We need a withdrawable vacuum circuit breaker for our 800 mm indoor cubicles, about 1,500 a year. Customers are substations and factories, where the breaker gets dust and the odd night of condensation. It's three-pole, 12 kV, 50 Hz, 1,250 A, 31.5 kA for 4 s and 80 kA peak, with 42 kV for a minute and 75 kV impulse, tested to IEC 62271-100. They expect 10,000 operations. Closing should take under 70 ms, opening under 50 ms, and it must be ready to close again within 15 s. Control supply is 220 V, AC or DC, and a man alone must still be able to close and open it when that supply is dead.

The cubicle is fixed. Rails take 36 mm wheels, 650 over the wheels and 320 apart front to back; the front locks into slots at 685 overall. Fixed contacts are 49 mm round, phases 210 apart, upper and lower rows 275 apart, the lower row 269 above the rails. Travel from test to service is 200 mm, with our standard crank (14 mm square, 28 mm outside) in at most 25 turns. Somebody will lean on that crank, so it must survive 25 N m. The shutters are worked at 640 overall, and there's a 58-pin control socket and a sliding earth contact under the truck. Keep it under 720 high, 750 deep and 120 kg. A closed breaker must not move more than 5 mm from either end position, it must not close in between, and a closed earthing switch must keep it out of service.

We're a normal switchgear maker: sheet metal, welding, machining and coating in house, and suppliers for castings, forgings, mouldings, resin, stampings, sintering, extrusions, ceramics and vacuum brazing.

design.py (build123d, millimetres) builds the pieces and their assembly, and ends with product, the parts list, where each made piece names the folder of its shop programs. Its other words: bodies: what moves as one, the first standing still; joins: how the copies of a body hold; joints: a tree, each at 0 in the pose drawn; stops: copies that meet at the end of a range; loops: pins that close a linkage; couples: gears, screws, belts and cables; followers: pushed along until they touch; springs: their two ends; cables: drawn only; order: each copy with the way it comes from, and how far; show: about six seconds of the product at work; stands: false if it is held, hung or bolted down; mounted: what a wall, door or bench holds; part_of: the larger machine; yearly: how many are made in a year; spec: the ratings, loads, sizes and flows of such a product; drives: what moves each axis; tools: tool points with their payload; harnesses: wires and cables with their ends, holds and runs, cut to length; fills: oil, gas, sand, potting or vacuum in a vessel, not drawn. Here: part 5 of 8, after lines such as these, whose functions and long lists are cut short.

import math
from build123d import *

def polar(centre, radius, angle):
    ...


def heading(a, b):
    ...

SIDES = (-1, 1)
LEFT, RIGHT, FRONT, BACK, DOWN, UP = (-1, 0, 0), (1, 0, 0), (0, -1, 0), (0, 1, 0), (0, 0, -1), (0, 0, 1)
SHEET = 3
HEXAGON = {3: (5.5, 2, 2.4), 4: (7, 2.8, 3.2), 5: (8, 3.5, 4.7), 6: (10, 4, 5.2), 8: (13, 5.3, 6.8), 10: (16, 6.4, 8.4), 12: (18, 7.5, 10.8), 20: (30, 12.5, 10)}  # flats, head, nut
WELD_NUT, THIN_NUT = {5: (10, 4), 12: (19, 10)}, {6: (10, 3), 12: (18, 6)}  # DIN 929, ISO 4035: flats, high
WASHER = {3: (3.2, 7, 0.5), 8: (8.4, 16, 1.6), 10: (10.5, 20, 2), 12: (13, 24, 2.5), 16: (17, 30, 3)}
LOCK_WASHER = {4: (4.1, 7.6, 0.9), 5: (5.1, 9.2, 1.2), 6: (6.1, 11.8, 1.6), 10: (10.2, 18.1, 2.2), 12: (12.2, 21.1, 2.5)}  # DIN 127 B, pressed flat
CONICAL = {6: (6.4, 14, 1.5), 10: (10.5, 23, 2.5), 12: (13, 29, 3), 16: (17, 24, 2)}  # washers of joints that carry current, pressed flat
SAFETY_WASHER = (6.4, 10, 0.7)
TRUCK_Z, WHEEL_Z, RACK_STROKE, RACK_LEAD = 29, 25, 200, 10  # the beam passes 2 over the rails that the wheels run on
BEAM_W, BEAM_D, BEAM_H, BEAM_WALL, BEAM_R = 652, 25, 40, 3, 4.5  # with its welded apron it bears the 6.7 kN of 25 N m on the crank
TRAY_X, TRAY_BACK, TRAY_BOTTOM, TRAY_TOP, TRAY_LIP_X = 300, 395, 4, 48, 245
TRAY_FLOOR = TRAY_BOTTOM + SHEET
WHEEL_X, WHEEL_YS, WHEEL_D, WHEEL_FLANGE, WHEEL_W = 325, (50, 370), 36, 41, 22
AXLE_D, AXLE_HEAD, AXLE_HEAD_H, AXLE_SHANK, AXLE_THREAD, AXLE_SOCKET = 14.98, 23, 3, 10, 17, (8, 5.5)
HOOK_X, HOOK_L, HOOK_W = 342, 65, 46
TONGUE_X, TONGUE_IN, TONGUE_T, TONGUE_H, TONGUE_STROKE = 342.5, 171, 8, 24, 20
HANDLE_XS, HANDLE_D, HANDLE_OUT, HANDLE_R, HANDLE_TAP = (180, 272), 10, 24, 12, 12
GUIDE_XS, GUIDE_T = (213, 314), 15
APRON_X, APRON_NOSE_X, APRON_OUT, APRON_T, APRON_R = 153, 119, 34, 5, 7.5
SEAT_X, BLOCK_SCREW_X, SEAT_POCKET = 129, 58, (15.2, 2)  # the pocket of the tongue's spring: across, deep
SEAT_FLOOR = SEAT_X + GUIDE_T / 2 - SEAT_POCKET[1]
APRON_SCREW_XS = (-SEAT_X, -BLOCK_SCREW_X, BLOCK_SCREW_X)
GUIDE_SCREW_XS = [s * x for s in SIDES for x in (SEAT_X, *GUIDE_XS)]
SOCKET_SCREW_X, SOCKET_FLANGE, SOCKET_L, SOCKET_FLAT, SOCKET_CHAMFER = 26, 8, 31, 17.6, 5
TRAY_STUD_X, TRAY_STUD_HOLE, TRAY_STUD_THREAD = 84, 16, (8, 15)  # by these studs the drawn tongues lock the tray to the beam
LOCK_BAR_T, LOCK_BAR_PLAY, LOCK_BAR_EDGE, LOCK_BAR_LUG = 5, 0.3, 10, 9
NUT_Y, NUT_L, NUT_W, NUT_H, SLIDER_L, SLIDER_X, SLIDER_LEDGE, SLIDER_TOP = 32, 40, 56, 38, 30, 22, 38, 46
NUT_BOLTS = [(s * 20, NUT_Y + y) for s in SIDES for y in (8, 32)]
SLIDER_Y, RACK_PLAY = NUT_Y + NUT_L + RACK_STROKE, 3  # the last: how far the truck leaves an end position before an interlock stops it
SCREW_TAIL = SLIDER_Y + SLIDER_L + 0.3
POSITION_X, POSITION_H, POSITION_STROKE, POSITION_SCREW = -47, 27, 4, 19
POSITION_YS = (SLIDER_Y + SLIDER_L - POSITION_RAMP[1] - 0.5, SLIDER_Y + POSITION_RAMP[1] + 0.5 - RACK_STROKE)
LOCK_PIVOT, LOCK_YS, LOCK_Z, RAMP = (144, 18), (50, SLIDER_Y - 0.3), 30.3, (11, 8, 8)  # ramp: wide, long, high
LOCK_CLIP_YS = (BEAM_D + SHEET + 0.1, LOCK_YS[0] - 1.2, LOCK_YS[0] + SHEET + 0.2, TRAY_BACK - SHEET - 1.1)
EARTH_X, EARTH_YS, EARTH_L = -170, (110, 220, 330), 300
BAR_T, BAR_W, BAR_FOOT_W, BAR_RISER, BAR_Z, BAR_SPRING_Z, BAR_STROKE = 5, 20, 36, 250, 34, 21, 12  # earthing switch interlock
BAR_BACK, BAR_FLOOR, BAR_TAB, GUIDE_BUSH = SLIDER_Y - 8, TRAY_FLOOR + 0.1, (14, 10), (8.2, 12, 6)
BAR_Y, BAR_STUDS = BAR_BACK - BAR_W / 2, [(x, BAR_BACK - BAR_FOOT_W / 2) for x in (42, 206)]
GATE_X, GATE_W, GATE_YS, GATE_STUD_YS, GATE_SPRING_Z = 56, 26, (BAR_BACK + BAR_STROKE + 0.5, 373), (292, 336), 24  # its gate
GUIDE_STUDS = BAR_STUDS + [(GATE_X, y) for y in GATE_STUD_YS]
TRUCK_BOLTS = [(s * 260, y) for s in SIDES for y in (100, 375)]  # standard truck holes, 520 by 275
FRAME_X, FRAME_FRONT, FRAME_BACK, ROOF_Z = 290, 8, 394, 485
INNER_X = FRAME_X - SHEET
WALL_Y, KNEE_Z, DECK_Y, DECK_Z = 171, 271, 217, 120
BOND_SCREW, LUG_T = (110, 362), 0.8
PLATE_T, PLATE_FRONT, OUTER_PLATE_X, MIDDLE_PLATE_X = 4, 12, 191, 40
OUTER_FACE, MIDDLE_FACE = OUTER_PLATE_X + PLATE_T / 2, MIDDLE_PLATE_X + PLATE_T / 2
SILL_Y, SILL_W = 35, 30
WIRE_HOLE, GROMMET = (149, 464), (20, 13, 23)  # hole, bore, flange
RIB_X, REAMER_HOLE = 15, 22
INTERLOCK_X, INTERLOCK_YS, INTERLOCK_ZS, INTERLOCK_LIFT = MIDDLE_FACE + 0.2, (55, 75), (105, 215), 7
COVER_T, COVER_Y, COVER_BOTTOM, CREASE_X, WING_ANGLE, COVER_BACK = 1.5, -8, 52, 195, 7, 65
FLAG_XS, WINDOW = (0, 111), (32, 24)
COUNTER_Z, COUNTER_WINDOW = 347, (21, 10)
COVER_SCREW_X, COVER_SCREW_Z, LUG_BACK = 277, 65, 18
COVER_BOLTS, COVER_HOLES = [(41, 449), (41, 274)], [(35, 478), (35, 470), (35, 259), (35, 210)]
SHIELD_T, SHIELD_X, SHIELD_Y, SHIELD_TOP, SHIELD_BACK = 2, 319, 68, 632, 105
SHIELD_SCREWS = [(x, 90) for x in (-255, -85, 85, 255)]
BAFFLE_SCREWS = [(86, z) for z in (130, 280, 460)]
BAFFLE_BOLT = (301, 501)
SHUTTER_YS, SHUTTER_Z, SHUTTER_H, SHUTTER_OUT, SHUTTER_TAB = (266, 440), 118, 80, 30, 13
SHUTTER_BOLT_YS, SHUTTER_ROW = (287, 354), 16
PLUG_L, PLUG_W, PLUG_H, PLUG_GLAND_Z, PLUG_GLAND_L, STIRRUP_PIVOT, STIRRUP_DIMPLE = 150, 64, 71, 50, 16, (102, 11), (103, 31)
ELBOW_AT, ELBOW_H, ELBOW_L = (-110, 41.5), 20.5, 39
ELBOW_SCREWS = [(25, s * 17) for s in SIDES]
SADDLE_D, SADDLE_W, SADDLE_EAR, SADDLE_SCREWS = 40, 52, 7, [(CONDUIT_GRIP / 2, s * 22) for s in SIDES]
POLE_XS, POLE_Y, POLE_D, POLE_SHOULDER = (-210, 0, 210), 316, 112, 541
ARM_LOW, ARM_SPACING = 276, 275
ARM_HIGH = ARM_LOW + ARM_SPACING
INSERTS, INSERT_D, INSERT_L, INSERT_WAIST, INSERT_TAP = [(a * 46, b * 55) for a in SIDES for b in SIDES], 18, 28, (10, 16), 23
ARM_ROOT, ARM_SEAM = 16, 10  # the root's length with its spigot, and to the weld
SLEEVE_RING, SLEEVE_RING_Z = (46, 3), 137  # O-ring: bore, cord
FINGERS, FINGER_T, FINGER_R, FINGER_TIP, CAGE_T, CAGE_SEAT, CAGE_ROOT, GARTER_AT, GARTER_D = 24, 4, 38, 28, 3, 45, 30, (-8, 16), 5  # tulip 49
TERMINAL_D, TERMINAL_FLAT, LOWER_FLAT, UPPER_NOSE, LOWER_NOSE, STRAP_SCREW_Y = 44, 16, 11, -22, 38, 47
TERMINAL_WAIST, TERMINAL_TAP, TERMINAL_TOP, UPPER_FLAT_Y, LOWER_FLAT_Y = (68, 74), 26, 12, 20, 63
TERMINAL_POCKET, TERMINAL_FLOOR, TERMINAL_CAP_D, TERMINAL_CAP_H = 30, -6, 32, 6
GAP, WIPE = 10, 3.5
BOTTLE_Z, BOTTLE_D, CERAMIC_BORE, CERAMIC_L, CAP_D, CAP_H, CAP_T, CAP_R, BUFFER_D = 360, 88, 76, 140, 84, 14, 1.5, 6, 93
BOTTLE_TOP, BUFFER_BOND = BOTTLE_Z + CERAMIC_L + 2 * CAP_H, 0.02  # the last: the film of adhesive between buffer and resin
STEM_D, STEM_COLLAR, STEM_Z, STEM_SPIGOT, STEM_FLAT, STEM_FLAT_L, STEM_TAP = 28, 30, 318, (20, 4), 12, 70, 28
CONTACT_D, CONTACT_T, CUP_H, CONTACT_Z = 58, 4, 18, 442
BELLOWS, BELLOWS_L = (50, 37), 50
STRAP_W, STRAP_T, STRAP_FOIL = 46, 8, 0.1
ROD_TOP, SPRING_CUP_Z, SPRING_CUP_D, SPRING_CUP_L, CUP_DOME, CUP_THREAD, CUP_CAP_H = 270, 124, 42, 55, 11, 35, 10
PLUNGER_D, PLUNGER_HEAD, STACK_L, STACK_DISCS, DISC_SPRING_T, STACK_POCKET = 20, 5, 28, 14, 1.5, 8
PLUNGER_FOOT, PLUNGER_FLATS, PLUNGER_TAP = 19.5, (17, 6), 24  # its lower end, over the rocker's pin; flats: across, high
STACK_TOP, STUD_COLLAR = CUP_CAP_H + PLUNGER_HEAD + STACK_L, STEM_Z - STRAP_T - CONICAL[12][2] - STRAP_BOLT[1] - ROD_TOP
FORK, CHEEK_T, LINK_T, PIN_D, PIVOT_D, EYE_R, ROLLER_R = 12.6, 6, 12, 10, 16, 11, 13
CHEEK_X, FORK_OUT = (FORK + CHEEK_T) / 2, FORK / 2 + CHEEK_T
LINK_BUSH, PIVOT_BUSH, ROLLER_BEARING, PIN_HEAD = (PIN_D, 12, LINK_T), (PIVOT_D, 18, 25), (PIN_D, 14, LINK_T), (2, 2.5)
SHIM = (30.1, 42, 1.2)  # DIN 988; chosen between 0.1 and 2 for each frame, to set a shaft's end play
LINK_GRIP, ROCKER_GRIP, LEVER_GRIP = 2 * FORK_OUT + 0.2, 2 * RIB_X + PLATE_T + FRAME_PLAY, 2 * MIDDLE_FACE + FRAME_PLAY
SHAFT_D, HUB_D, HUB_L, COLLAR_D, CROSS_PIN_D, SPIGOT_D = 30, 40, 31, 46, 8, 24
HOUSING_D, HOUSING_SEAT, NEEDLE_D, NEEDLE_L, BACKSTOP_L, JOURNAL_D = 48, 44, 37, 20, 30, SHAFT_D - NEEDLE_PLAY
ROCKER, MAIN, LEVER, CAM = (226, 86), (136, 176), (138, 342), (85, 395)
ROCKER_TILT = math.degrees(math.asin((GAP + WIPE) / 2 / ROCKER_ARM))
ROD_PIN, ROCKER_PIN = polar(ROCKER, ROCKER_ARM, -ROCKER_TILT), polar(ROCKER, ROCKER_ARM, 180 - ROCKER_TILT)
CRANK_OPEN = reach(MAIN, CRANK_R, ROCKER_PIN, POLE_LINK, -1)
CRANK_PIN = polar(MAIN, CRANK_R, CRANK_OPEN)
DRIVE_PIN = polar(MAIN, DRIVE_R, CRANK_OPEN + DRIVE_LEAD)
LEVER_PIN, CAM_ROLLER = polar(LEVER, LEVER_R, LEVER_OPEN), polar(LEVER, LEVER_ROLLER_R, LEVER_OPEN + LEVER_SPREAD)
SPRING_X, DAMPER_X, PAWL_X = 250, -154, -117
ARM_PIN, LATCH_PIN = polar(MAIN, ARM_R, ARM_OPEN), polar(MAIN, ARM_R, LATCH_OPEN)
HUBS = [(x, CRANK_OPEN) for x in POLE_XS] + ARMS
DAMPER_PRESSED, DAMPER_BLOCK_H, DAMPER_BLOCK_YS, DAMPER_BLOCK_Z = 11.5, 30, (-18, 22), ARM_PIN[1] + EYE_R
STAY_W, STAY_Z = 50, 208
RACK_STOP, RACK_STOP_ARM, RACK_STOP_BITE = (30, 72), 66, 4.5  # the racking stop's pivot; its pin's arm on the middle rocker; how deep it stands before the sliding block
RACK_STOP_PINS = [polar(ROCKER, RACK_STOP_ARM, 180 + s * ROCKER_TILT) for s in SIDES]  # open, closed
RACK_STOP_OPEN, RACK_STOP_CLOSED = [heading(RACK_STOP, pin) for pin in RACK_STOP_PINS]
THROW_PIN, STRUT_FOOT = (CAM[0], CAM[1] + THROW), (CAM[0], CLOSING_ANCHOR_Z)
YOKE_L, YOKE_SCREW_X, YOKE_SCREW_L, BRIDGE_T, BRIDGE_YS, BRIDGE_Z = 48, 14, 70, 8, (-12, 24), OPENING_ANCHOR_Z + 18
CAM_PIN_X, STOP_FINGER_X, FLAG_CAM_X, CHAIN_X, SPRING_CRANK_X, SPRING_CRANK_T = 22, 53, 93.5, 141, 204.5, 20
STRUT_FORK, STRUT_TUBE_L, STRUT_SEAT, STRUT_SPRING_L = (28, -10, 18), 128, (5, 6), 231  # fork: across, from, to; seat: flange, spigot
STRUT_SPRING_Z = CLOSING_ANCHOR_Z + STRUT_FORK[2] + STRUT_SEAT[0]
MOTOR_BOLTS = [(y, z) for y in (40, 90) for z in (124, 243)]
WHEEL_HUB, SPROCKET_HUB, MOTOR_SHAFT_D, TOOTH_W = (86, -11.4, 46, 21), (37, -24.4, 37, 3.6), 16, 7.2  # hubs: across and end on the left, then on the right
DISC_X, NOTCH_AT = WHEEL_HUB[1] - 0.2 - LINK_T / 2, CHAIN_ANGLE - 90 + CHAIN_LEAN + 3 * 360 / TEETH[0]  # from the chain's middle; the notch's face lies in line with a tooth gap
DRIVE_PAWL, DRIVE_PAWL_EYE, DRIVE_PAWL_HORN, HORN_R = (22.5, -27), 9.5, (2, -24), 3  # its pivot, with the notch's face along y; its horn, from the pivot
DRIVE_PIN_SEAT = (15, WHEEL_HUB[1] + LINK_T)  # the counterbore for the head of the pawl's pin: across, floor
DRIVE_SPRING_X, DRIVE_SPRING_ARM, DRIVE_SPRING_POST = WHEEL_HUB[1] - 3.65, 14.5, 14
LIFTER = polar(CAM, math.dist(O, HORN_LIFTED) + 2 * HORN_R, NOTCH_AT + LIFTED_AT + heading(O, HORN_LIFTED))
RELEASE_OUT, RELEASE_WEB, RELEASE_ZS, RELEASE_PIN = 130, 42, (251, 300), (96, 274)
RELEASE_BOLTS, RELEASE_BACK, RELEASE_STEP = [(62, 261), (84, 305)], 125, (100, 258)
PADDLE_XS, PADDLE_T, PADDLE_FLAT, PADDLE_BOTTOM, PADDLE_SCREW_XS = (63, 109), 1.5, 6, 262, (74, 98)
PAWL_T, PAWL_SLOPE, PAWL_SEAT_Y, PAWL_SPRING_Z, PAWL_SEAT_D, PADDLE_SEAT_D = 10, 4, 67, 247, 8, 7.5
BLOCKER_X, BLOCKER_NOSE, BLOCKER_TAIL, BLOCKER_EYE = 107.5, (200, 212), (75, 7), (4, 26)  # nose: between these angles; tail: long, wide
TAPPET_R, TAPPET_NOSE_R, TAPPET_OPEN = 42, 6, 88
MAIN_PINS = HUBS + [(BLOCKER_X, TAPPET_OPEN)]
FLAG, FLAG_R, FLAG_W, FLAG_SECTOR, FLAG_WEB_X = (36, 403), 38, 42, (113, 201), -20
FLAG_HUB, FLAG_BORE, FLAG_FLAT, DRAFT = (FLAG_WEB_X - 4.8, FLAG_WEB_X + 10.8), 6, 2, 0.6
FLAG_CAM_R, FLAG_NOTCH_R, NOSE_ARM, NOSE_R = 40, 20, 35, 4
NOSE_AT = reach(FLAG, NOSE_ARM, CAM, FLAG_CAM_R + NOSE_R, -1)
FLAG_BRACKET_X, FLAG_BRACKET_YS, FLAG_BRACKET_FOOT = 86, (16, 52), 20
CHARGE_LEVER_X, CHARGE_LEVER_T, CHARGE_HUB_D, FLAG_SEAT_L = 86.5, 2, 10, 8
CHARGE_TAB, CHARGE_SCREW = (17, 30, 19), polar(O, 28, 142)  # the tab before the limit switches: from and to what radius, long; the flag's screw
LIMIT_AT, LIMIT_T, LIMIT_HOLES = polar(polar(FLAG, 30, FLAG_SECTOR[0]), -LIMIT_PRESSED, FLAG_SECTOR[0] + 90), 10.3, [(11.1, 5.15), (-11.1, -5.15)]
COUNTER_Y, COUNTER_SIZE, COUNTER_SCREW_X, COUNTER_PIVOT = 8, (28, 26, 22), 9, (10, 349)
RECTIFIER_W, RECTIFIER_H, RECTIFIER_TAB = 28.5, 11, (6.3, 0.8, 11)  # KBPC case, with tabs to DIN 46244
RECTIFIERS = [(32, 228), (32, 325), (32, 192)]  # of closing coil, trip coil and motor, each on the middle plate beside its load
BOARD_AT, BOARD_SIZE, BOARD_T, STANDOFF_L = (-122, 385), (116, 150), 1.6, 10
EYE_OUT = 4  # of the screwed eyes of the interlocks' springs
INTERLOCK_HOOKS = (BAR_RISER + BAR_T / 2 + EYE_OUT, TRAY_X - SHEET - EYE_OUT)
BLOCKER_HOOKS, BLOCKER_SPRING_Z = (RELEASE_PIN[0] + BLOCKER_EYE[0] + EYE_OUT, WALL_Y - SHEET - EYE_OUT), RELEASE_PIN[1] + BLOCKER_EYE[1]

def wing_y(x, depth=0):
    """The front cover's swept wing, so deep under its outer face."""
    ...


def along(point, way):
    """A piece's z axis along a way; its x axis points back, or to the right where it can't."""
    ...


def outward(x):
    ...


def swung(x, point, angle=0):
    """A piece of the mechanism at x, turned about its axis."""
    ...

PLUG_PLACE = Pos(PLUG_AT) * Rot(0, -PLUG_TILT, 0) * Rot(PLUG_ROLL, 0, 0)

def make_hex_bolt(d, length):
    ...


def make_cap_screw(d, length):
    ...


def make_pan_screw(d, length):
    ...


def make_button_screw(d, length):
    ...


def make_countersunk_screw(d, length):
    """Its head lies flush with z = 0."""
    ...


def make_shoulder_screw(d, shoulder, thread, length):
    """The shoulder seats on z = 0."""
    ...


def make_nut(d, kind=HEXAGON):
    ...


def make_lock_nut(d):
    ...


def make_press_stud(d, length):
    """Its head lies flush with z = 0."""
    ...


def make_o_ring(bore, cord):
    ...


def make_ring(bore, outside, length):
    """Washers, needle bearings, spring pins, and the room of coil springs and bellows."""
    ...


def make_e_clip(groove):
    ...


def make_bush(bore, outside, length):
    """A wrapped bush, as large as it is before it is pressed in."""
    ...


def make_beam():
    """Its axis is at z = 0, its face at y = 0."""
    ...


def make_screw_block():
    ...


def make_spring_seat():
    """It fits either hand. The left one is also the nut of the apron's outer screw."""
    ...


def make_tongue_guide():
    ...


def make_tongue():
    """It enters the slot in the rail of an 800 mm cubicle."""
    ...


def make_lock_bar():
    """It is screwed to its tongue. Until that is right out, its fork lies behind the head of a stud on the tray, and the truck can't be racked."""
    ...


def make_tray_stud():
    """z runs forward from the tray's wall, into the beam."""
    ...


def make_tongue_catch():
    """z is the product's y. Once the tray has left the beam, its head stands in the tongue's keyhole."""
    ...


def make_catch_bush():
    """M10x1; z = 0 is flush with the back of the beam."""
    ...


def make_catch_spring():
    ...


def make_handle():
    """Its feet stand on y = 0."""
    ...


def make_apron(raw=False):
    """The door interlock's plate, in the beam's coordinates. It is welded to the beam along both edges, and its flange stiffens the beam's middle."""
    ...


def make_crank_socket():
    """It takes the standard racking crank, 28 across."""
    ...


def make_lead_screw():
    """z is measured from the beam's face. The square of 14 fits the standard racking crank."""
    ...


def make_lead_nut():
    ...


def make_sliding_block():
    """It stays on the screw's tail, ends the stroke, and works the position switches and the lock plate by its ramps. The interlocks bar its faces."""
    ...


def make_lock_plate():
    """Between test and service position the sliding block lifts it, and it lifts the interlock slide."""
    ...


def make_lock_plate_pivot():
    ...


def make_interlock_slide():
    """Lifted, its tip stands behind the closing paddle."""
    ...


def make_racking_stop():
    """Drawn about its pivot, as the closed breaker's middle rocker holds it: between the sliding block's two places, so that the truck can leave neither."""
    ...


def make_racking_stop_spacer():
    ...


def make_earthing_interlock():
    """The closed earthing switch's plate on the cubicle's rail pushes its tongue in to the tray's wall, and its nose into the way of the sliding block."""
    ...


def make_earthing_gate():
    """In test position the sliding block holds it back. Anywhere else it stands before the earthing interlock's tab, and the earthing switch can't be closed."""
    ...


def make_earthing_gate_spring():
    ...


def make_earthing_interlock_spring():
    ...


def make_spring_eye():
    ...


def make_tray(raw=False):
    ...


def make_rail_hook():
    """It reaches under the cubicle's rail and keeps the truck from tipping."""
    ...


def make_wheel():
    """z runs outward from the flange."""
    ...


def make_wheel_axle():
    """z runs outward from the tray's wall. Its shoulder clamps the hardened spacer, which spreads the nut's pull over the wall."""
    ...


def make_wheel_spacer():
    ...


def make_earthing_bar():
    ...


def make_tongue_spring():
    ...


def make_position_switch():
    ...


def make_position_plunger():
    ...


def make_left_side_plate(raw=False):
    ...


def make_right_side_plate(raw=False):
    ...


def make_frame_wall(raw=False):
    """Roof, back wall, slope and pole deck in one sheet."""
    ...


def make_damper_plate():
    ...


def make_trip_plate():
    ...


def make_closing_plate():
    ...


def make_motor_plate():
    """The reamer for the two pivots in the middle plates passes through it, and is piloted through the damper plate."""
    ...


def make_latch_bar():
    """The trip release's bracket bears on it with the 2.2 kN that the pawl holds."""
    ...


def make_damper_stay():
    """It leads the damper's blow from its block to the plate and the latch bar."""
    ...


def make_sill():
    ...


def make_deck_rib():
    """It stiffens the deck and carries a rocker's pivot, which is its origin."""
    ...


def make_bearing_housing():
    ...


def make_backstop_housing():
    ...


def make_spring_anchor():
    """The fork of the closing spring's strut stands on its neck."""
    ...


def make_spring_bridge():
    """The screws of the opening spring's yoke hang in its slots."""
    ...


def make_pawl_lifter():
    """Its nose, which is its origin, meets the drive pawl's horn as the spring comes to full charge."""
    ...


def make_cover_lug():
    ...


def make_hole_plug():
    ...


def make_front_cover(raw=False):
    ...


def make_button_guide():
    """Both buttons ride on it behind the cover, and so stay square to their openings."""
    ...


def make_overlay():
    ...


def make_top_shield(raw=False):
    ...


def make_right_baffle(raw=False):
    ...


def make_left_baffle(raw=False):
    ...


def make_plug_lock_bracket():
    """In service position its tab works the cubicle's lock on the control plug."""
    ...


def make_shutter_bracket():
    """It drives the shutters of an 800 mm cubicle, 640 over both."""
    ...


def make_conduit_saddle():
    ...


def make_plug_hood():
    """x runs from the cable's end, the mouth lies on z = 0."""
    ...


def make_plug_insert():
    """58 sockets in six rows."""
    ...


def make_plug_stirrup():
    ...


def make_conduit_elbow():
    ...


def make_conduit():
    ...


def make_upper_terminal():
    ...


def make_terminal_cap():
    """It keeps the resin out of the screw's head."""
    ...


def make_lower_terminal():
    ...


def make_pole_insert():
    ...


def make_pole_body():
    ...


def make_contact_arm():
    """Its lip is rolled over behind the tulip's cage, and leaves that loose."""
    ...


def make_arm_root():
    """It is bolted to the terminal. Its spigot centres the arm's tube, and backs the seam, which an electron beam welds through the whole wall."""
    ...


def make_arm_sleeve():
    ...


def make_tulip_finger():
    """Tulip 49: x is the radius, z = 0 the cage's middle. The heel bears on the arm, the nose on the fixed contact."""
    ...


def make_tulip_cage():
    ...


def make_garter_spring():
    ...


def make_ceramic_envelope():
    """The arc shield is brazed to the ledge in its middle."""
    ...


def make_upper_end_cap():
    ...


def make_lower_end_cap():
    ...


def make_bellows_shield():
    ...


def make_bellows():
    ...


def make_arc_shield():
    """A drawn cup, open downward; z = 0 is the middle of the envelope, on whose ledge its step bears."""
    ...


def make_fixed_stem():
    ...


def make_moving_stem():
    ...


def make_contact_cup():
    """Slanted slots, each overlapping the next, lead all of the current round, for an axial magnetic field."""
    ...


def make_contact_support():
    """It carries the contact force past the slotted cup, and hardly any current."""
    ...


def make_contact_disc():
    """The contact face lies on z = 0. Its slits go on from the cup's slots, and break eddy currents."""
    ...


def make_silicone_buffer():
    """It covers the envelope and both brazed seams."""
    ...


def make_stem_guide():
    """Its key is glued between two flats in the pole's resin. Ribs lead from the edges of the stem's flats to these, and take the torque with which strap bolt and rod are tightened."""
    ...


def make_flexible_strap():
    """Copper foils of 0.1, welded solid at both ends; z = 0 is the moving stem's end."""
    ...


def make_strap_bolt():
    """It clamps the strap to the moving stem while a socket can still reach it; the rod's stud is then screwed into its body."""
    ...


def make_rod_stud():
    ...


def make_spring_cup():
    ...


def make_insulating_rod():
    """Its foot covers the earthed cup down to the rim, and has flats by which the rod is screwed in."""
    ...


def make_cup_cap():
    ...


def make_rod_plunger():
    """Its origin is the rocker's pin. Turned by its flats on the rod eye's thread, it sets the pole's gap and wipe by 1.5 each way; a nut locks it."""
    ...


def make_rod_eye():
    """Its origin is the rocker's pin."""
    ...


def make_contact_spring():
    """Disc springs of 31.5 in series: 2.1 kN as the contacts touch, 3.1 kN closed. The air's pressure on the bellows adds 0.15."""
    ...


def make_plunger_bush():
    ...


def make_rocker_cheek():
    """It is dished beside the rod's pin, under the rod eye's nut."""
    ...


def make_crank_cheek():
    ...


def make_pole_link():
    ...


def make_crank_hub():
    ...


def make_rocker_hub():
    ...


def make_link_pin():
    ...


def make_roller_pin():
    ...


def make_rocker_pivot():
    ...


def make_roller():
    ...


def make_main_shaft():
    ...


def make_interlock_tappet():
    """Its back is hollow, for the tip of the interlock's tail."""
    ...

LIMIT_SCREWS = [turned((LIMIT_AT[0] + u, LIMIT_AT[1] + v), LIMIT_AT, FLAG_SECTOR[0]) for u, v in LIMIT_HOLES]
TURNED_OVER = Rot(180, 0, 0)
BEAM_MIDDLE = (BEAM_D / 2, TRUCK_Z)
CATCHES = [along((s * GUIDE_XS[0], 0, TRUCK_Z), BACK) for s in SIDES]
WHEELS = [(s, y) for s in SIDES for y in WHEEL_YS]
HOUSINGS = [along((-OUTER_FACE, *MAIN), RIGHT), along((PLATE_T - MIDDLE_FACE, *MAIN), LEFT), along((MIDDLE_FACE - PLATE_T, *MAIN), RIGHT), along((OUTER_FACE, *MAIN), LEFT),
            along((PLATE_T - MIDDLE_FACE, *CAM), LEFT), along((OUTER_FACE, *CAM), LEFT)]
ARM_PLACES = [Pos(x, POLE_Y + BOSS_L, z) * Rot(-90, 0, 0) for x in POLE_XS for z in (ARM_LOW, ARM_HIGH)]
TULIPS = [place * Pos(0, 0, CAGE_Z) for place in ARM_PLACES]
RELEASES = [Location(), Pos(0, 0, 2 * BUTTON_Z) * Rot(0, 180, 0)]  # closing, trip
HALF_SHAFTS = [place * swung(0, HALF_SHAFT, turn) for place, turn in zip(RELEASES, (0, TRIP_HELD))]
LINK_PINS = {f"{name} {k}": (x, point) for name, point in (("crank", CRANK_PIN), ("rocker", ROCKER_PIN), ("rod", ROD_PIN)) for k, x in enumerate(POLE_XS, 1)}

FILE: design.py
LINK_PINS |= {"drive": (0, DRIVE_PIN), "lever": (0, LEVER_PIN), "spring": (-SPRING_X, ARM_PIN), "racking stop": (0, RACK_STOP_PINS[0])}
ROLLER_PINS = {"cam": (0, CAM_ROLLER), "damper": (DAMPER_X, ARM_PIN), "latch": (PAWL_X, LATCH_PIN)}
PIN_PLACES, ROLLER_PLACES = [[along((x, *point), outward(x)) * Pos(0, 0, FORK_OUT) for x, point in kind.values()] for kind in (LINK_PINS, ROLLER_PINS)]
ROLLERS = [along((x - LINK_T / 2, *point), RIGHT) for x, point in ROLLER_PINS.values()]
CHAIN_WHEEL = swung(CHAIN_X, CAM, NOTCH_AT)
PIN_PLACES += [CHAIN_WHEEL * along((DRIVE_PIN_SEAT[1], *DRIVE_PAWL), RIGHT)]
DRIVE_SPRING = CHAIN_WHEEL * Pos(DRIVE_SPRING_X, DRIVE_PAWL[0] + DRIVE_SPRING_ARM)
STRUT_SEATS = [along((SPRING_X, CAM[0], STRUT_SPRING_Z), UP), along((SPRING_X, CAM[0], STRUT_SPRING_Z + STRUT_SPRING_L), DOWN)]
YOKE_SEATS = [Pos(s * YOKE_SCREW_X - SPRING_X, ARM_PIN[0], BRIDGE_Z + BRIDGE_T) for s in SIDES]
PIVOT_PLACES = [along((x, *ROCKER), outward(x)) * Pos(0, 0, ROCKER_GRIP / 2) for x in POLE_XS]
DAMPER = along((DAMPER_X, ARM_PIN[0], ARM_PIN[1] + ROLLER_R + 22.5 - DAMPER_PRESSED), DOWN)
BOARD = Pos(BOARD_AT[0], WALL_Y - SHEET - STANDOFF_L, BOARD_AT[1]) * Rot(90, 0, 0)
COUNTER_FOOT = COUNTER_Z - COUNTER_SIZE[2] / 2
SHUTTER_BOLTS = [(s, y, SHUTTER_Z - SHUTTER_ROW) for s in SIDES for y in SHUTTER_BOLT_YS]
SADDLES = [Pos(ELBOW_AT[0] - ELBOW_L, ELBOW_AT[1], ROOF_Z + ELBOW_H), PLUG_PLACE * Pos(-PLUG_GLAND_L, PLUG_W / 2, PLUG_GLAND_Z)]
STACK_Z = SPRING_CUP_Z + CUP_CAP_H + PLUNGER_HEAD
APRON_SCREWS = [along((x, -APRON_T, TRUCK_Z), FRONT) for x in APRON_SCREW_XS]
NUT_SEATS = [along((x, y, TRAY_BOTTOM), DOWN) for x, y in NUT_BOLTS]
GUIDE_SEATS = [Pos(x, y, TRAY_FLOOR) for x, y in GUIDE_STUDS]
ELBOW_SEATS = [Pos(ELBOW_AT[0] + x, ELBOW_AT[1] + y, ROOF_Z) for x, y in ELBOW_SCREWS]
LIMIT_SEATS = [along((FLAG_BRACKET_X - SHEET, *point), LEFT) for point in LIMIT_SCREWS]
EARTH_SEATS = [Pos(EARTH_X, y, TRAY_FLOOR) for y in EARTH_YS]
TRUCK_SEATS = [along((x, y, TRAY_TOP - SHEET), DOWN) for x, y in TRUCK_BOLTS]
COVER_SEATS = [along((s * (FRAME_X + COVER_T), *point), (s, 0, 0)) for s in SIDES for point in COVER_BOLTS]
SHIELD_SEATS = [Pos(x, y, ROOF_Z + SHIELD_T) for x, y in SHIELD_SCREWS]
BAFFLE_SEATS = [along((s * (FRAME_X + SHIELD_T), *point), (s, 0, 0)) for s in SIDES for point in BAFFLE_SCREWS]
POLE_SEATS = [Pos(x, POLE_Y, DECK_Z - SHEET) * TURNED_OVER * Pos(u, v) for x in POLE_XS for u, v in INSERTS]
STRAP_SEATS = [Pos(x, POLE_Y + STRAP_SCREW_Y, ARM_LOW - LOWER_FLAT - STRAP_T) * TURNED_OVER for x in POLE_XS]
ARM_SEATS = [place * Pos(0, 0, ARM_ROOT) for place in ARM_PLACES]
MOTOR_SEATS = [along((OUTER_FACE, *point), RIGHT) for point in MOTOR_BOLTS]
RELEASE_SEATS = [place * along((MIDDLE_FACE - PLATE_T, *point), LEFT) for place in RELEASES for point in RELEASE_BOLTS]
PADDLE_SEATS = [place * along((x, -PADDLE_FLAT - PADDLE_T, 0), FRONT) for place in HALF_SHAFTS for x in PADDLE_SCREW_XS]
EYE_SEATS = [along((x + s * EYE_OUT, BAR_Y, BAR_SPRING_Z), (-s, 0, 0)) for s, x in zip(SIDES, INTERLOCK_HOOKS)]
EYE_SEATS += [along((BLOCKER_X, y + s * EYE_OUT, BLOCKER_SPRING_Z), (0, -s, 0)) for s, y in zip(SIDES, BLOCKER_HOOKS)]
EYE_SEATS += [DRIVE_SPRING * along((0, 0, DRIVE_PAWL[1]), UP), DRIVE_SPRING * along((WHEEL_HUB[1] - DRIVE_SPRING_X, 0, DRIVE_SPRING_POST), LEFT)]
COLLARS = [place * along((x - 0.2, *RELEASE_PIN), LEFT) for place, x in zip(RELEASES, (BLOCKER_X - CHEEK_T / 2, -PAWL_X - PAWL_T / 2))]
SPACERS = [place * along((RELEASE_OUT - SHEET, *RELEASE_PIN), LEFT) for place in RELEASES]
LIMIT_PLACES = [swung(FLAG_BRACKET_X + k * LIMIT_T, LIMIT_AT, FLAG_SECTOR[0]) for k in range(2)]  # of the motor, of the closing coil
CHARGE_ROLLER_SEAT = along((CHARGE_LEVER_X + CHARGE_LEVER_T, *polar(FLAG, NOSE_ARM, NOSE_AT)), RIGHT)
FLAG_SEATS = [along((FLAG_HUB[1], *FLAG), RIGHT), swung(FLAG_XS[1], FLAG) * along((FLAG_WEB_X + SHEET, *CHARGE_SCREW), RIGHT)]
RECTIFIER_PLACES = [along((s * MIDDLE_FACE, *point), (s, 0, 0)) for s, point in zip((1, -1, 1), RECTIFIERS)]
RECTIFIER_SEATS = [place * Pos(0, 0, RECTIFIER_H) for place in RECTIFIER_PLACES]
LUG_SEAT = along((HEXAGON[5][2] - INNER_X, *BOND_SCREW), RIGHT)
LINK_EYES = [LINK_PINS[f"{name} {k}"] for k in (1, 2, 3) for name in ("crank", "rocker")] + [LINK_PINS["drive"], LINK_PINS["lever"]]
HUB_BUSHES = [(x, ROCKER) for x in POLE_XS] + [(s * (MIDDLE_FACE - PLATE_T - 1 - PIVOT_BUSH[2] / 2), LEVER) for s in SIDES]
GROMMET_XS, CEILING, WALL_FACE, BAY_FACE = (-OUTER_PLATE_X, -MIDDLE_PLATE_X, MIDDLE_PLATE_X), ROOF_Z - SHEET, WALL_Y - SHEET, PLATE_T - OUTER_FACE
TIE_MOUNTS = {  # where it sticks, the way that it looks, the way of the wires, their bundle's diameter, the piece under it
    "earth": ((-222, WALL_FACE, 430), FRONT, DOWN, 4, "Frame wall"),  # clear of a hook in the lifting hole
    "roof": ((-160, 125, CEILING), DOWN, BACK, 4, "Frame wall"),
    "left": ((-75, WIRE_HOLE[0], CEILING), DOWN, RIGHT, 9, "Frame wall"),
    "middle": ((0, WIRE_HOLE[0], CEILING), DOWN, RIGHT, 9, "Frame wall"),
    "right": ((72, WIRE_HOLE[0], CEILING), DOWN, RIGHT, 9, "Frame wall"),
    "limit": ((105, 75, CEILING), DOWN, FRONT, 6, "Frame wall"),
    "wall": ((105, WALL_FACE, 420), FRONT, DOWN, 7, "Frame wall"),
    "knee": ((90, WALL_FACE, 288), FRONT, DOWN, 7, "Frame wall"),
    "trip": ((-MIDDLE_FACE, 110, 345), LEFT, UP, 8, "Trip plate"),
    "upper": ((BAY_FACE, 40, 270), RIGHT, DOWN, 8, "Damper plate"),
    "waist": ((BAY_FACE, 34, 180), RIGHT, DOWN, 8, "Damper plate"),
    "lower": ((BAY_FACE, 62, 90), RIGHT, DOWN, 8, "Damper plate"),
    "tray": ((-135, 62, TRAY_FLOOR), UP, RIGHT, 8, "Tray"),
    "front": ((-105, 135, TRAY_FLOOR), UP, BACK, 7, "Tray"),
    "rear": ((-105, 240, TRAY_FLOOR), UP, BACK, 7, "Tray"),
}


def poles(z, inverted=False):
    return [Pos(x, POLE_Y, z) * (TURNED_OVER if inverted else Location()) for x in POLE_XS]


def over(seats, *washers):
    """On top of these washers."""
    return [seat * Pos(0, 0, sum(washer[2] for washer in washers)) for seat in seats]


def placed(piece, places):
    return [place * piece for place in places]


if __name__ == "__main__":
    assembly = Compound(children=[
        Pos(0, 0, TRUCK_Z) * make_beam(),  # Beam-1
        Pos(0, *BEAM_MIDDLE) * make_screw_block(),  # Screw block-1
        *placed(make_tongue_guide(), [Pos(s * x, *BEAM_MIDDLE) for s in SIDES for x in GUIDE_XS]),  # Tongue guide
        *placed(make_spring_seat(), [Pos(s * SEAT_X, *BEAM_MIDDLE) for s in SIDES]),  # Spring seat
        *placed(make_countersunk_screw(3, 6), [along((x, BEAM_D / 2, TRUCK_Z - BEAM_H / 2), DOWN) for x in GUIDE_SCREW_XS]),  # Guide screw
        *placed(make_tongue(), [Pos(0, *BEAM_MIDDLE) * Rot(0, turn, 0) for turn in (180, 0)]),  # Tongue
        *placed(make_lock_bar(), [Pos(0, *BEAM_MIDDLE) * Rot(0, turn, 0) for turn in (180, 0)]),  # Lock bar
        *placed(make_tongue_spring(), [along((s * SEAT_FLOOR, *BEAM_MIDDLE), (s, 0, 0)) for s in SIDES]),  # Tongue spring
        *placed(make_tongue_catch(), CATCHES),  # Tongue catch
        *placed(make_catch_spring(), [place * Pos(0, 0, BEAM_WALL) for place in CATCHES]),  # Catch spring
        *placed(make_catch_bush(), [place * Pos(0, 0, BEAM_D) for place in CATCHES]),  # Catch bush
        *placed(make_handle(), [Pos(s * sum(HANDLE_XS) / 2, (BEAM_D - TONGUE_T) / 2, TRUCK_Z) for s in SIDES]),  # Handle
        *placed(make_cap_screw(5, 16), [along((s * HANDLE_XS[1], (BEAM_D + TONGUE_T) / 2, TRUCK_Z), BACK) for s in SIDES]),  # Handle screw
        *placed(make_countersunk_screw(5, 20), [along((s * HANDLE_XS[0], (BEAM_D + TONGUE_T) / 2 + LOCK_BAR_T, TRUCK_Z), BACK) for s in SIDES]),  # Lock bar screw
        Pos(0, 0, TRUCK_Z) * make_apron(),  # Apron-1
        *placed(make_ring(*LOCK_WASHER[5]), APRON_SCREWS),  # Apron washer
        *placed(make_pan_screw(5, 16), over(APRON_SCREWS, LOCK_WASHER[5])),  # Apron screw
        Pos(0, -APRON_T, TRUCK_Z) * Rot(90, 0, 0) * make_crank_socket(),  # Crank socket-1
        *placed(make_cap_screw(6, 25), [along((s * SOCKET_SCREW_X, -APRON_T - SOCKET_FLANGE, TRUCK_Z), FRONT) for s in SIDES]),  # Socket screw
        Pos(0, 0, TRUCK_Z) * Rot(-90, 0, 0) * make_lead_screw(),  # Lead screw-1
        Pos(0, SLIDER_Y, TRUCK_Z) * make_sliding_block(),  # Sliding block-1
        along((0, SCREW_TAIL, TRUCK_Z), BACK) * make_ring(*WASHER[10]),  # Tail washer-1
        along((0, SCREW_TAIL + WASHER[10][2], TRUCK_Z), BACK) * make_lock_nut(10),  # Tail nut-1
        Location() * make_tray(),  # Tray-1
        *placed(make_tray_stud(), [along((s * TRAY_STUD_X, BEAM_D, TRUCK_Z), FRONT) for s in SIDES]),  # Tray stud
        *placed(make_lock_nut(8), [along((s * TRAY_STUD_X, BEAM_D + SHEET, TRUCK_Z), BACK) for s in SIDES]),  # Tray stud nut
        *placed(make_rail_hook(), [Pos(s * (HOOK_X - HOOK_L / 2), y, 0) for s, y in WHEELS]),  # Rail hook
        Pos(0, NUT_Y, TRAY_FLOOR) * make_lead_nut(),  # Lead nut-1
        *placed(make_ring(*SAFETY_WASHER), NUT_SEATS),  # Lead nut washer
        *placed(make_button_screw(6, 16), over(NUT_SEATS, SAFETY_WASHER)),  # Lead nut bolt
        Pos(EARTH_X, EARTH_YS[1], 0) * make_earthing_bar(),  # Earthing bar-1
        *placed(make_press_stud(6, 16), [Pos(EARTH_X, y, 0) for y in EARTH_YS]),  # Earthing bolt
        *placed(make_ring(*CONICAL[6]), EARTH_SEATS),  # Earthing washer
        *placed(make_nut(6), over(EARTH_SEATS, CONICAL[6])),  # Earthing nut
        *placed(make_wheel(), [along((s * (WHEEL_X - WHEEL_W), y, WHEEL_Z), (s, 0, 0)) for s, y in WHEELS]),  # Wheel
        *placed(make_ring(15, 21, 16), [along((s * (WHEEL_X - WHEEL_W + 1), y, WHEEL_Z), (s, 0, 0)) for s, y in WHEELS]),  # Wheel bearing
        *placed(make_wheel_axle(), [along((s * TRAY_X, y, WHEEL_Z), (s, 0, 0)) for s, y in WHEELS]),  # Wheel axle
        *placed(make_wheel_spacer(), [along((s * TRAY_X, y, WHEEL_Z), (s, 0, 0)) for s, y in WHEELS]),  # Wheel spacer
        *placed(make_lock_nut(AXLE_SHANK), [along((s * (TRAY_X - SHEET), y, WHEEL_Z), (-s, 0, 0)) for s, y in WHEELS]),  # Axle nut
        *placed(make_position_switch(), [Pos(POSITION_X, y, TRAY_FLOOR) for y in POSITION_YS]),  # Position switch
        *placed(make_position_plunger(), [along((out - SLIDER_X, y, TRAY_FLOOR + POSITION_H / 2), LEFT) for y, out in zip(POSITION_YS, (0, POSITION_STROKE))]),  # Position plunger
        *placed(make_pan_screw(4, 30), [Pos(POSITION_X, y + s * POSITION_SCREW, TRAY_FLOOR + POSITION_H) for y in POSITION_YS for s in SIDES]),  # Position switch screw
        Location() * make_lock_plate(),  # Lock plate-1
        Pos(LOCK_PIVOT[0], 0, LOCK_PIVOT[1]) * make_lock_plate_pivot(),  # Lock plate pivot-1
        *placed(make_e_clip(8), [along((LOCK_PIVOT[0], y, LOCK_PIVOT[1]), BACK) * Rot(0, 0, 180) for y in LOCK_CLIP_YS]),  # Lock plate clip
        Location() * make_interlock_slide(),  # Interlock slide-1
        *placed(make_shoulder_screw(8, 3.5, 6, 12), [along((MIDDLE_FACE, sum(INTERLOCK_YS) / 2, z), RIGHT) for z in INTERLOCK_ZS]),  # Interlock screw
        *placed(make_lock_nut(6), [along((MIDDLE_FACE - PLATE_T, sum(INTERLOCK_YS) / 2, z), LEFT) for z in INTERLOCK_ZS]),  # Interlock nut
        *placed(make_press_stud(8, 20), [Pos(x, y, TRAY_BOTTOM) for x, y in GUIDE_STUDS] + [along((GATE_X, TRAY_BACK, GATE_SPRING_Z), FRONT)]),  # Guide stud
        *placed(make_ring(*GUIDE_BUSH), GUIDE_SEATS),  # Guide bush
        *placed(make_ring(*WASHER[8]), over(GUIDE_SEATS, GUIDE_BUSH)),  # Guide washer
        *placed(make_lock_nut(8), over(GUIDE_SEATS, GUIDE_BUSH, WASHER[8])),  # Guide nut
        Location() * make_earthing_gate(),  # Earthing gate-1
        along((GATE_X, GATE_YS[1], GATE_SPRING_Z), BACK) * make_earthing_gate_spring(),  # Earthing gate spring-1
        Location() * make_earthing_interlock(),  # Earthing interlock-1
        along((INTERLOCK_HOOKS[1], BAR_Y, BAR_SPRING_Z), LEFT) * make_earthing_interlock_spring(),  # Earthing interlock spring-1
        *placed(make_spring_eye(), [seat * Rot(0, 0, 90) for seat in EYE_SEATS]),  # Spring eye
        swung(0, RACK_STOP, RACK_STOP_OPEN - RACK_STOP_CLOSED) * make_racking_stop(),  # Racking stop-1
        *placed(make_racking_stop_spacer(), [along((s * (MIDDLE_FACE - PLATE_T), *RACK_STOP), (-s, 0, 0)) for s in SIDES]),  # Racking stop spacer
        Pos(-FRAME_X, 0, 0) * make_left_side_plate(),  # Left side plate-1
        Pos(FRAME_X, 0, 0) * make_right_side_plate(),  # Right side plate-1
        Location() * make_frame_wall(),  # Frame wall-1
        Pos(-OUTER_PLATE_X, 0, 0) * make_damper_plate(),  # Damper plate-1
        Pos(-MIDDLE_PLATE_X, 0, 0) * make_trip_plate(),  # Trip plate-1
        Pos(MIDDLE_PLATE_X, 0, 0) * make_closing_plate(),  # Closing plate-1
        Pos(OUTER_PLATE_X, 0, 0) * make_motor_plate(),  # Motor plate-1
        Pos(0, SILL_Y, TRAY_TOP + SHEET) * make_sill(),  # Sill-1
        Pos(-OUTER_FACE, 0, 0) * make_latch_bar(),  # Latch bar-1
        Pos(BAY_FACE, ARM_PIN[0] + DAMPER_BLOCK_YS[1], STAY_Z) * make_damper_stay(),  # Damper stay-1
        *placed(make_deck_rib(), [swung(x + s * RIB_X, ROCKER) for x in POLE_XS for s in SIDES]),  # Deck rib
        *placed(make_bearing_housing(), HOUSINGS[:-1]),  # Bearing housing
        *placed(make_ring(SHAFT_D, NEEDLE_D, NEEDLE_L), HOUSINGS[:-1]),  # Shaft bearing
        HOUSINGS[-1] * make_backstop_housing(),  # Backstop housing-1
        HOUSINGS[-1] * make_ring(SHAFT_D, NEEDLE_D, BACKSTOP_L),  # Backstop-1
        along((INNER_X, *STRUT_FOOT), LEFT) * make_spring_anchor(),  # Spring anchor-1
        Pos(-SPRING_X, ARM_PIN[0], BRIDGE_Z) * make_spring_bridge(),  # Spring bridge-1
        swung(CHAIN_X + DISC_X, LIFTER) * make_pawl_lifter(),  # Pawl lifter-1
        *placed(make_cover_lug(), [Pos(0, 0, COVER_SCREW_Z) * Rot(0, turn, 0) for turn in (180, 0)]),  # Cover lug
        *placed(make_nut(12, WELD_NUT), [Pos(x, y, TRAY_TOP + SHEET) for x, y in TRUCK_BOLTS]),  # Weld nut
        *placed(make_nut(5, WELD_NUT), [along((s * INNER_X, *point), (-s, 0, 0)) for s in SIDES for point in COVER_BOLTS + BAFFLE_SCREWS]),  # Side nut
        *placed(make_nut(5, WELD_NUT), [along((x, y, CEILING), DOWN) for x, y in SHIELD_SCREWS]),  # Roof nut
        *placed(make_nut(4), [seat * Pos(0, 0, -SHEET) * TURNED_OVER for seat in ELBOW_SEATS]),  # Elbow nut
        *placed(make_ring(*WASHER[12]), TRUCK_SEATS),  # Truck washer
        *placed(make_ring(*LOCK_WASHER[12]), over(TRUCK_SEATS, WASHER[12])),  # Truck lock washer
        *placed(make_hex_bolt(12, 25), over(TRUCK_SEATS, WASHER[12], LOCK_WASHER[12])),  # Truck bolt
        *placed(make_hole_plug(), [along((s * FRAME_X, *MAIN), (s, 0, 0)) for s in SIDES]),  # Hole plug
        along((-FRAME_X, *BOND_SCREW), LEFT) * make_pan_screw(5, 16),  # Earth stud-1
        along((-INNER_X, *BOND_SCREW), RIGHT) * make_nut(5),  # Earth nut-1
        LUG_SEAT * Pos(0, 0, LUG_T) * make_ring(*LOCK_WASHER[5]),  # Earth washer-1
        LUG_SEAT * Pos(0, 0, LUG_T + LOCK_WASHER[5][2]) * make_nut(5),  # Earth nut-2
        Location() * make_front_cover(),  # Front cover-1
        Location() * make_button_guide(),  # Button guide-1
        Pos(0, COVER_Y, 0) * make_overlay(),  # Overlay-1
        *placed(make_pan_screw(5, 12), [Pos(s * COVER_SCREW_X, wing_y(COVER_SCREW_X), COVER_SCREW_Z) * Rot(0, 0, s * WING_ANGLE) * Rot(90, 0, 0) for s in SIDES]),  # Cover screw
        *placed(make_ring(*LOCK_WASHER[5]), COVER_SEATS),  # Cover washer
        *placed(make_hex_bolt(5, 12), over(COVER_SEATS, LOCK_WASHER[5])),  # Cover bolt
        Location() * make_top_shield(),  # Top shield-1
        *placed(make_ring(*LOCK_WASHER[5]), SHIELD_SEATS),  # Shield washer
        *placed(make_hex_bolt(5, 12), over(SHIELD_SEATS, LOCK_WASHER[5])),  # Shield bolt
        Location() * make_left_baffle(),  # Left baffle-1
        Location() * make_right_baffle(),  # Right baffle-1
        *placed(make_ring(*LOCK_WASHER[5]), BAFFLE_SEATS),  # Baffle washer
        *placed(make_pan_screw(5, 12), over(BAFFLE_SEATS, LOCK_WASHER[5])),  # Baffle screw
        *placed(make_hex_bolt(5, 12), [along((s * BAFFLE_BOLT[0], SHIELD_Y - SHIELD_T, BAFFLE_BOLT[1]), FRONT) for s in SIDES]),  # Baffle bolt
        *placed(make_lock_nut(5), [along((s * BAFFLE_BOLT[0], SHIELD_Y + SHIELD_T, BAFFLE_BOLT[1]), BACK) for s in SIDES]),  # Baffle nut
        Location() * make_plug_lock_bracket(),  # Plug lock bracket-1
        *placed(make_shutter_bracket(), [Pos(0, 0, SHUTTER_Z) * Rot(0, turn, 0) * Pos(FRAME_X, 0, 0) for turn in (180, 0)]),  # Shutter bracket
        *placed(make_ring(*WASHER[8]), [along((s * (FRAME_X + SHEET), y, z), (s, 0, 0)) for s, y, z in SHUTTER_BOLTS]),  # Shutter washer
        *placed(make_hex_bolt(8, 20), [along((s * (FRAME_X + SHEET + WASHER[8][2]), y, z), (s, 0, 0)) for s, y, z in SHUTTER_BOLTS]),  # Shutter bolt
        *placed(make_lock_nut(8), [along((s * INNER_X, y, z), (-s, 0, 0)) for s, y, z in SHUTTER_BOLTS]),  # Shutter nut
        PLUG_PLACE * make_plug_hood(),  # Plug hood-1
        PLUG_PLACE * make_plug_insert(),  # Plug insert-1
        PLUG_PLACE * make_plug_stirrup(),  # Plug stirrup-1
        Location() * make_conduit(),  # Conduit-1

        Pos(*ELBOW_AT, ROOF_Z) * make_conduit_elbow(),  # Conduit elbow-1
        *placed(make_pan_screw(4, 10), [seat * Pos(0, 0, 3) for seat in ELBOW_SEATS]),  # Elbow screw
        *placed(make_conduit_saddle(), SADDLES),  # Conduit saddle
        *placed(make_pan_screw(4, 12), [place * Pos(x, y, SADDLE_EAR) for place in SADDLES for x, y in SADDLE_SCREWS]),  # Saddle screw
        *placed(make_pole_body(), poles(0)),  # Pole body
        *placed(make_pole_insert(), [pole * Pos(x, y) for pole in poles(DECK_Z) for x, y in INSERTS]),  # Pole insert
        *placed(make_ring(*WASHER[10]), POLE_SEATS),  # Pole washer
        *placed(make_ring(*LOCK_WASHER[10]), over(POLE_SEATS, WASHER[10])),  # Pole lock washer
        *placed(make_hex_bolt(10, 25), over(POLE_SEATS, WASHER[10], LOCK_WASHER[10])),  # Pole bolt
        *placed(make_upper_terminal(), poles(ARM_HIGH)),  # Upper terminal
        *placed(make_ring(*CONICAL[12]), poles(ARM_HIGH + TERMINAL_FLOOR)),  # Terminal washer
        *placed(make_cap_screw(12, 35), over(poles(ARM_HIGH + TERMINAL_FLOOR), CONICAL[12])),  # Terminal screw
        *placed(make_terminal_cap(), poles(ARM_HIGH + TERMINAL_TOP)),  # Terminal cap
        *placed(make_lower_terminal(), poles(ARM_LOW)),  # Lower terminal
        *placed(make_ceramic_envelope(), poles(BOTTLE_Z + CAP_H)),  # Ceramic envelope
        *placed(make_upper_end_cap(), poles(BOTTLE_TOP, True)),  # Upper end cap
        *placed(make_ring(44, 56, 0.8), poles(BOTTLE_TOP - CAP_T, True)),  # Getter
        *placed(make_lower_end_cap(), poles(BOTTLE_Z)),  # Lower end cap
        *placed(make_arc_shield(), poles(BOTTLE_Z + CAP_H + CERAMIC_L / 2)),  # Arc shield
        *placed(make_bellows(), poles(BOTTLE_Z + CAP_T)),  # Bellows
        *placed(make_bellows_shield(), poles(BOTTLE_Z + CAP_T + BELLOWS_L + 1, True)),  # Bellows shield
        *placed(make_fixed_stem(), poles(ARM_HIGH - TERMINAL_FLAT, True)),  # Fixed stem
        *placed(make_moving_stem(), poles(STEM_Z)),  # Moving stem
        *placed(make_contact_cup(), poles(CONTACT_Z - CONTACT_T - CUP_H) + poles(CONTACT_Z + GAP + CONTACT_T + CUP_H, True)),  # Contact cup
        *placed(make_contact_support(), poles(CONTACT_Z - CONTACT_T - 1, True) + poles(CONTACT_Z + GAP + CONTACT_T + 1)),  # Contact support
        *placed(make_contact_disc(), poles(CONTACT_Z, True) + poles(CONTACT_Z + GAP)),  # Contact disc
        *placed(make_silicone_buffer(), poles(BOTTLE_Z + CAP_R)),  # Silicone buffer
        *placed(make_stem_guide(), poles(BOTTLE_Z)),  # Stem guide
        *placed(make_flexible_strap(), poles(STEM_Z)),  # Flexible strap
        *placed(make_ring(*CONICAL[10]), STRAP_SEATS),  # Strap washer
        *placed(make_button_screw(10, 25), over(STRAP_SEATS, CONICAL[10])),  # Strap screw
        *placed(make_rod_stud(), poles(ROD_TOP)),  # Rod stud
        *placed(make_ring(*CONICAL[12]), poles(STEM_Z - STRAP_T, True)),  # Rod washer
        *placed(make_strap_bolt(), poles(ROD_TOP + STUD_COLLAR)),  # Strap bolt
        *placed(make_insulating_rod(), poles(0)),  # Insulating rod
        *placed(make_spring_cup(), poles(SPRING_CUP_Z)),  # Spring cup
        *placed(make_cup_cap(), poles(SPRING_CUP_Z)),  # Cup cap
        *placed(make_contact_spring(), poles(STACK_Z)),  # Contact spring
        *placed(make_rod_plunger(), poles(ROD_PIN[1])),  # Rod plunger
        *placed(make_rod_eye(), poles(ROD_PIN[1])),  # Rod eye
        *placed(make_nut(12, THIN_NUT), poles(ROD_PIN[1] + PLUNGER_FOOT, True)),  # Rod eye nut
        *placed(make_plunger_bush(), poles(DECK_Z)),  # Plunger bush
        *placed(make_contact_arm(), ARM_PLACES),  # Contact arm
        *placed(make_arm_root(), ARM_PLACES),  # Arm root
        *placed(make_arm_sleeve(), ARM_PLACES),  # Arm sleeve
        *placed(make_o_ring(*SLEEVE_RING), [place * Pos(0, 0, SLEEVE_RING_Z) for place in ARM_PLACES]),  # Sleeve ring
        *placed(make_ring(*WASHER[16]), ARM_SEATS),  # Arm washer
        *placed(make_ring(*CONICAL[16]), over(ARM_SEATS, WASHER[16])),  # Arm lock washer
        *placed(make_cap_screw(16, 40), over(ARM_SEATS, WASHER[16], CONICAL[16])),  # Arm screw
        *placed(make_tulip_cage(), TULIPS),  # Tulip cage
        *placed(make_tulip_finger(), [tulip * Rot(0, 0, 360 * k / FINGERS) for tulip in TULIPS for k in range(FINGERS)]),  # Tulip finger
        *placed(make_garter_spring(), [tulip * Pos(0, 0, z) for tulip in TULIPS for z in GARTER_AT]),  # Garter spring
        *placed(make_rocker_cheek(), [swung(x + s * CHEEK_X, ROCKER, -ROCKER_TILT) for x in POLE_XS for s in SIDES]),  # Rocker cheek
        *placed(make_rocker_hub(), [swung(x, ROCKER) for x in POLE_XS]),  # Rocker hub
        *placed(make_rocker_pivot(), PIVOT_PLACES),  # Rocker pivot
        *placed(make_e_clip(12), [place * Pos(0, 0, -ROCKER_GRIP) * TURNED_OVER for place in PIVOT_PLACES]),  # Rocker clip
        *placed(make_pole_link(), [swung(x, CRANK_PIN, heading(CRANK_PIN, ROCKER_PIN)) for x in POLE_XS]),  # Pole link
        *placed(make_bush(*LINK_BUSH), [along((x - LINK_T / 2, *point), RIGHT) for x, point in LINK_EYES]),  # Link bush
        *placed(make_bush(*PIVOT_BUSH), [along((x - PIVOT_BUSH[2] / 2, *point), RIGHT) for x, point in HUB_BUSHES]),  # Pivot bush
        *placed(make_link_pin(), PIN_PLACES),  # Link pin
        *placed(make_e_clip(8), [place * Pos(0, 0, -LINK_GRIP) * TURNED_OVER for place in PIN_PLACES + ROLLER_PLACES]),  # Link clip
        *placed(make_roller(), ROLLERS),  # Roller
        *placed(make_ring(*ROLLER_BEARING), ROLLERS),  # Roller bearing
        *placed(make_roller_pin(), ROLLER_PLACES),  # Roller pin
        swung(0, MAIN) * make_main_shaft(),  # Main shaft-1
        *placed(make_ring(*SHIM), [along((s * (OUTER_FACE + 0.1), *point), (s, 0, 0)) for s, point in ((-1, MAIN), (1, MAIN), (1, CAM))]),  # Shaft shim
        *placed(make_crank_hub(), [swung(x, MAIN, angle) for x, angle in HUBS]),  # Crank hub
        *placed(make_ring(5, CROSS_PIN_D, 45), [swung(x, MAIN, angle) * Pos(0, 0, -22.5) for x, angle in MAIN_PINS]),  # Hub pin
        swung(BLOCKER_X, MAIN, TAPPET_OPEN) * make_interlock_tappet(),  # Interlock tappet-1
        *placed(make_crank_cheek(), [swung(x + s * CHEEK_X, MAIN, CRANK_OPEN) for x in POLE_XS[::2] for s in SIDES]),  # Crank cheek
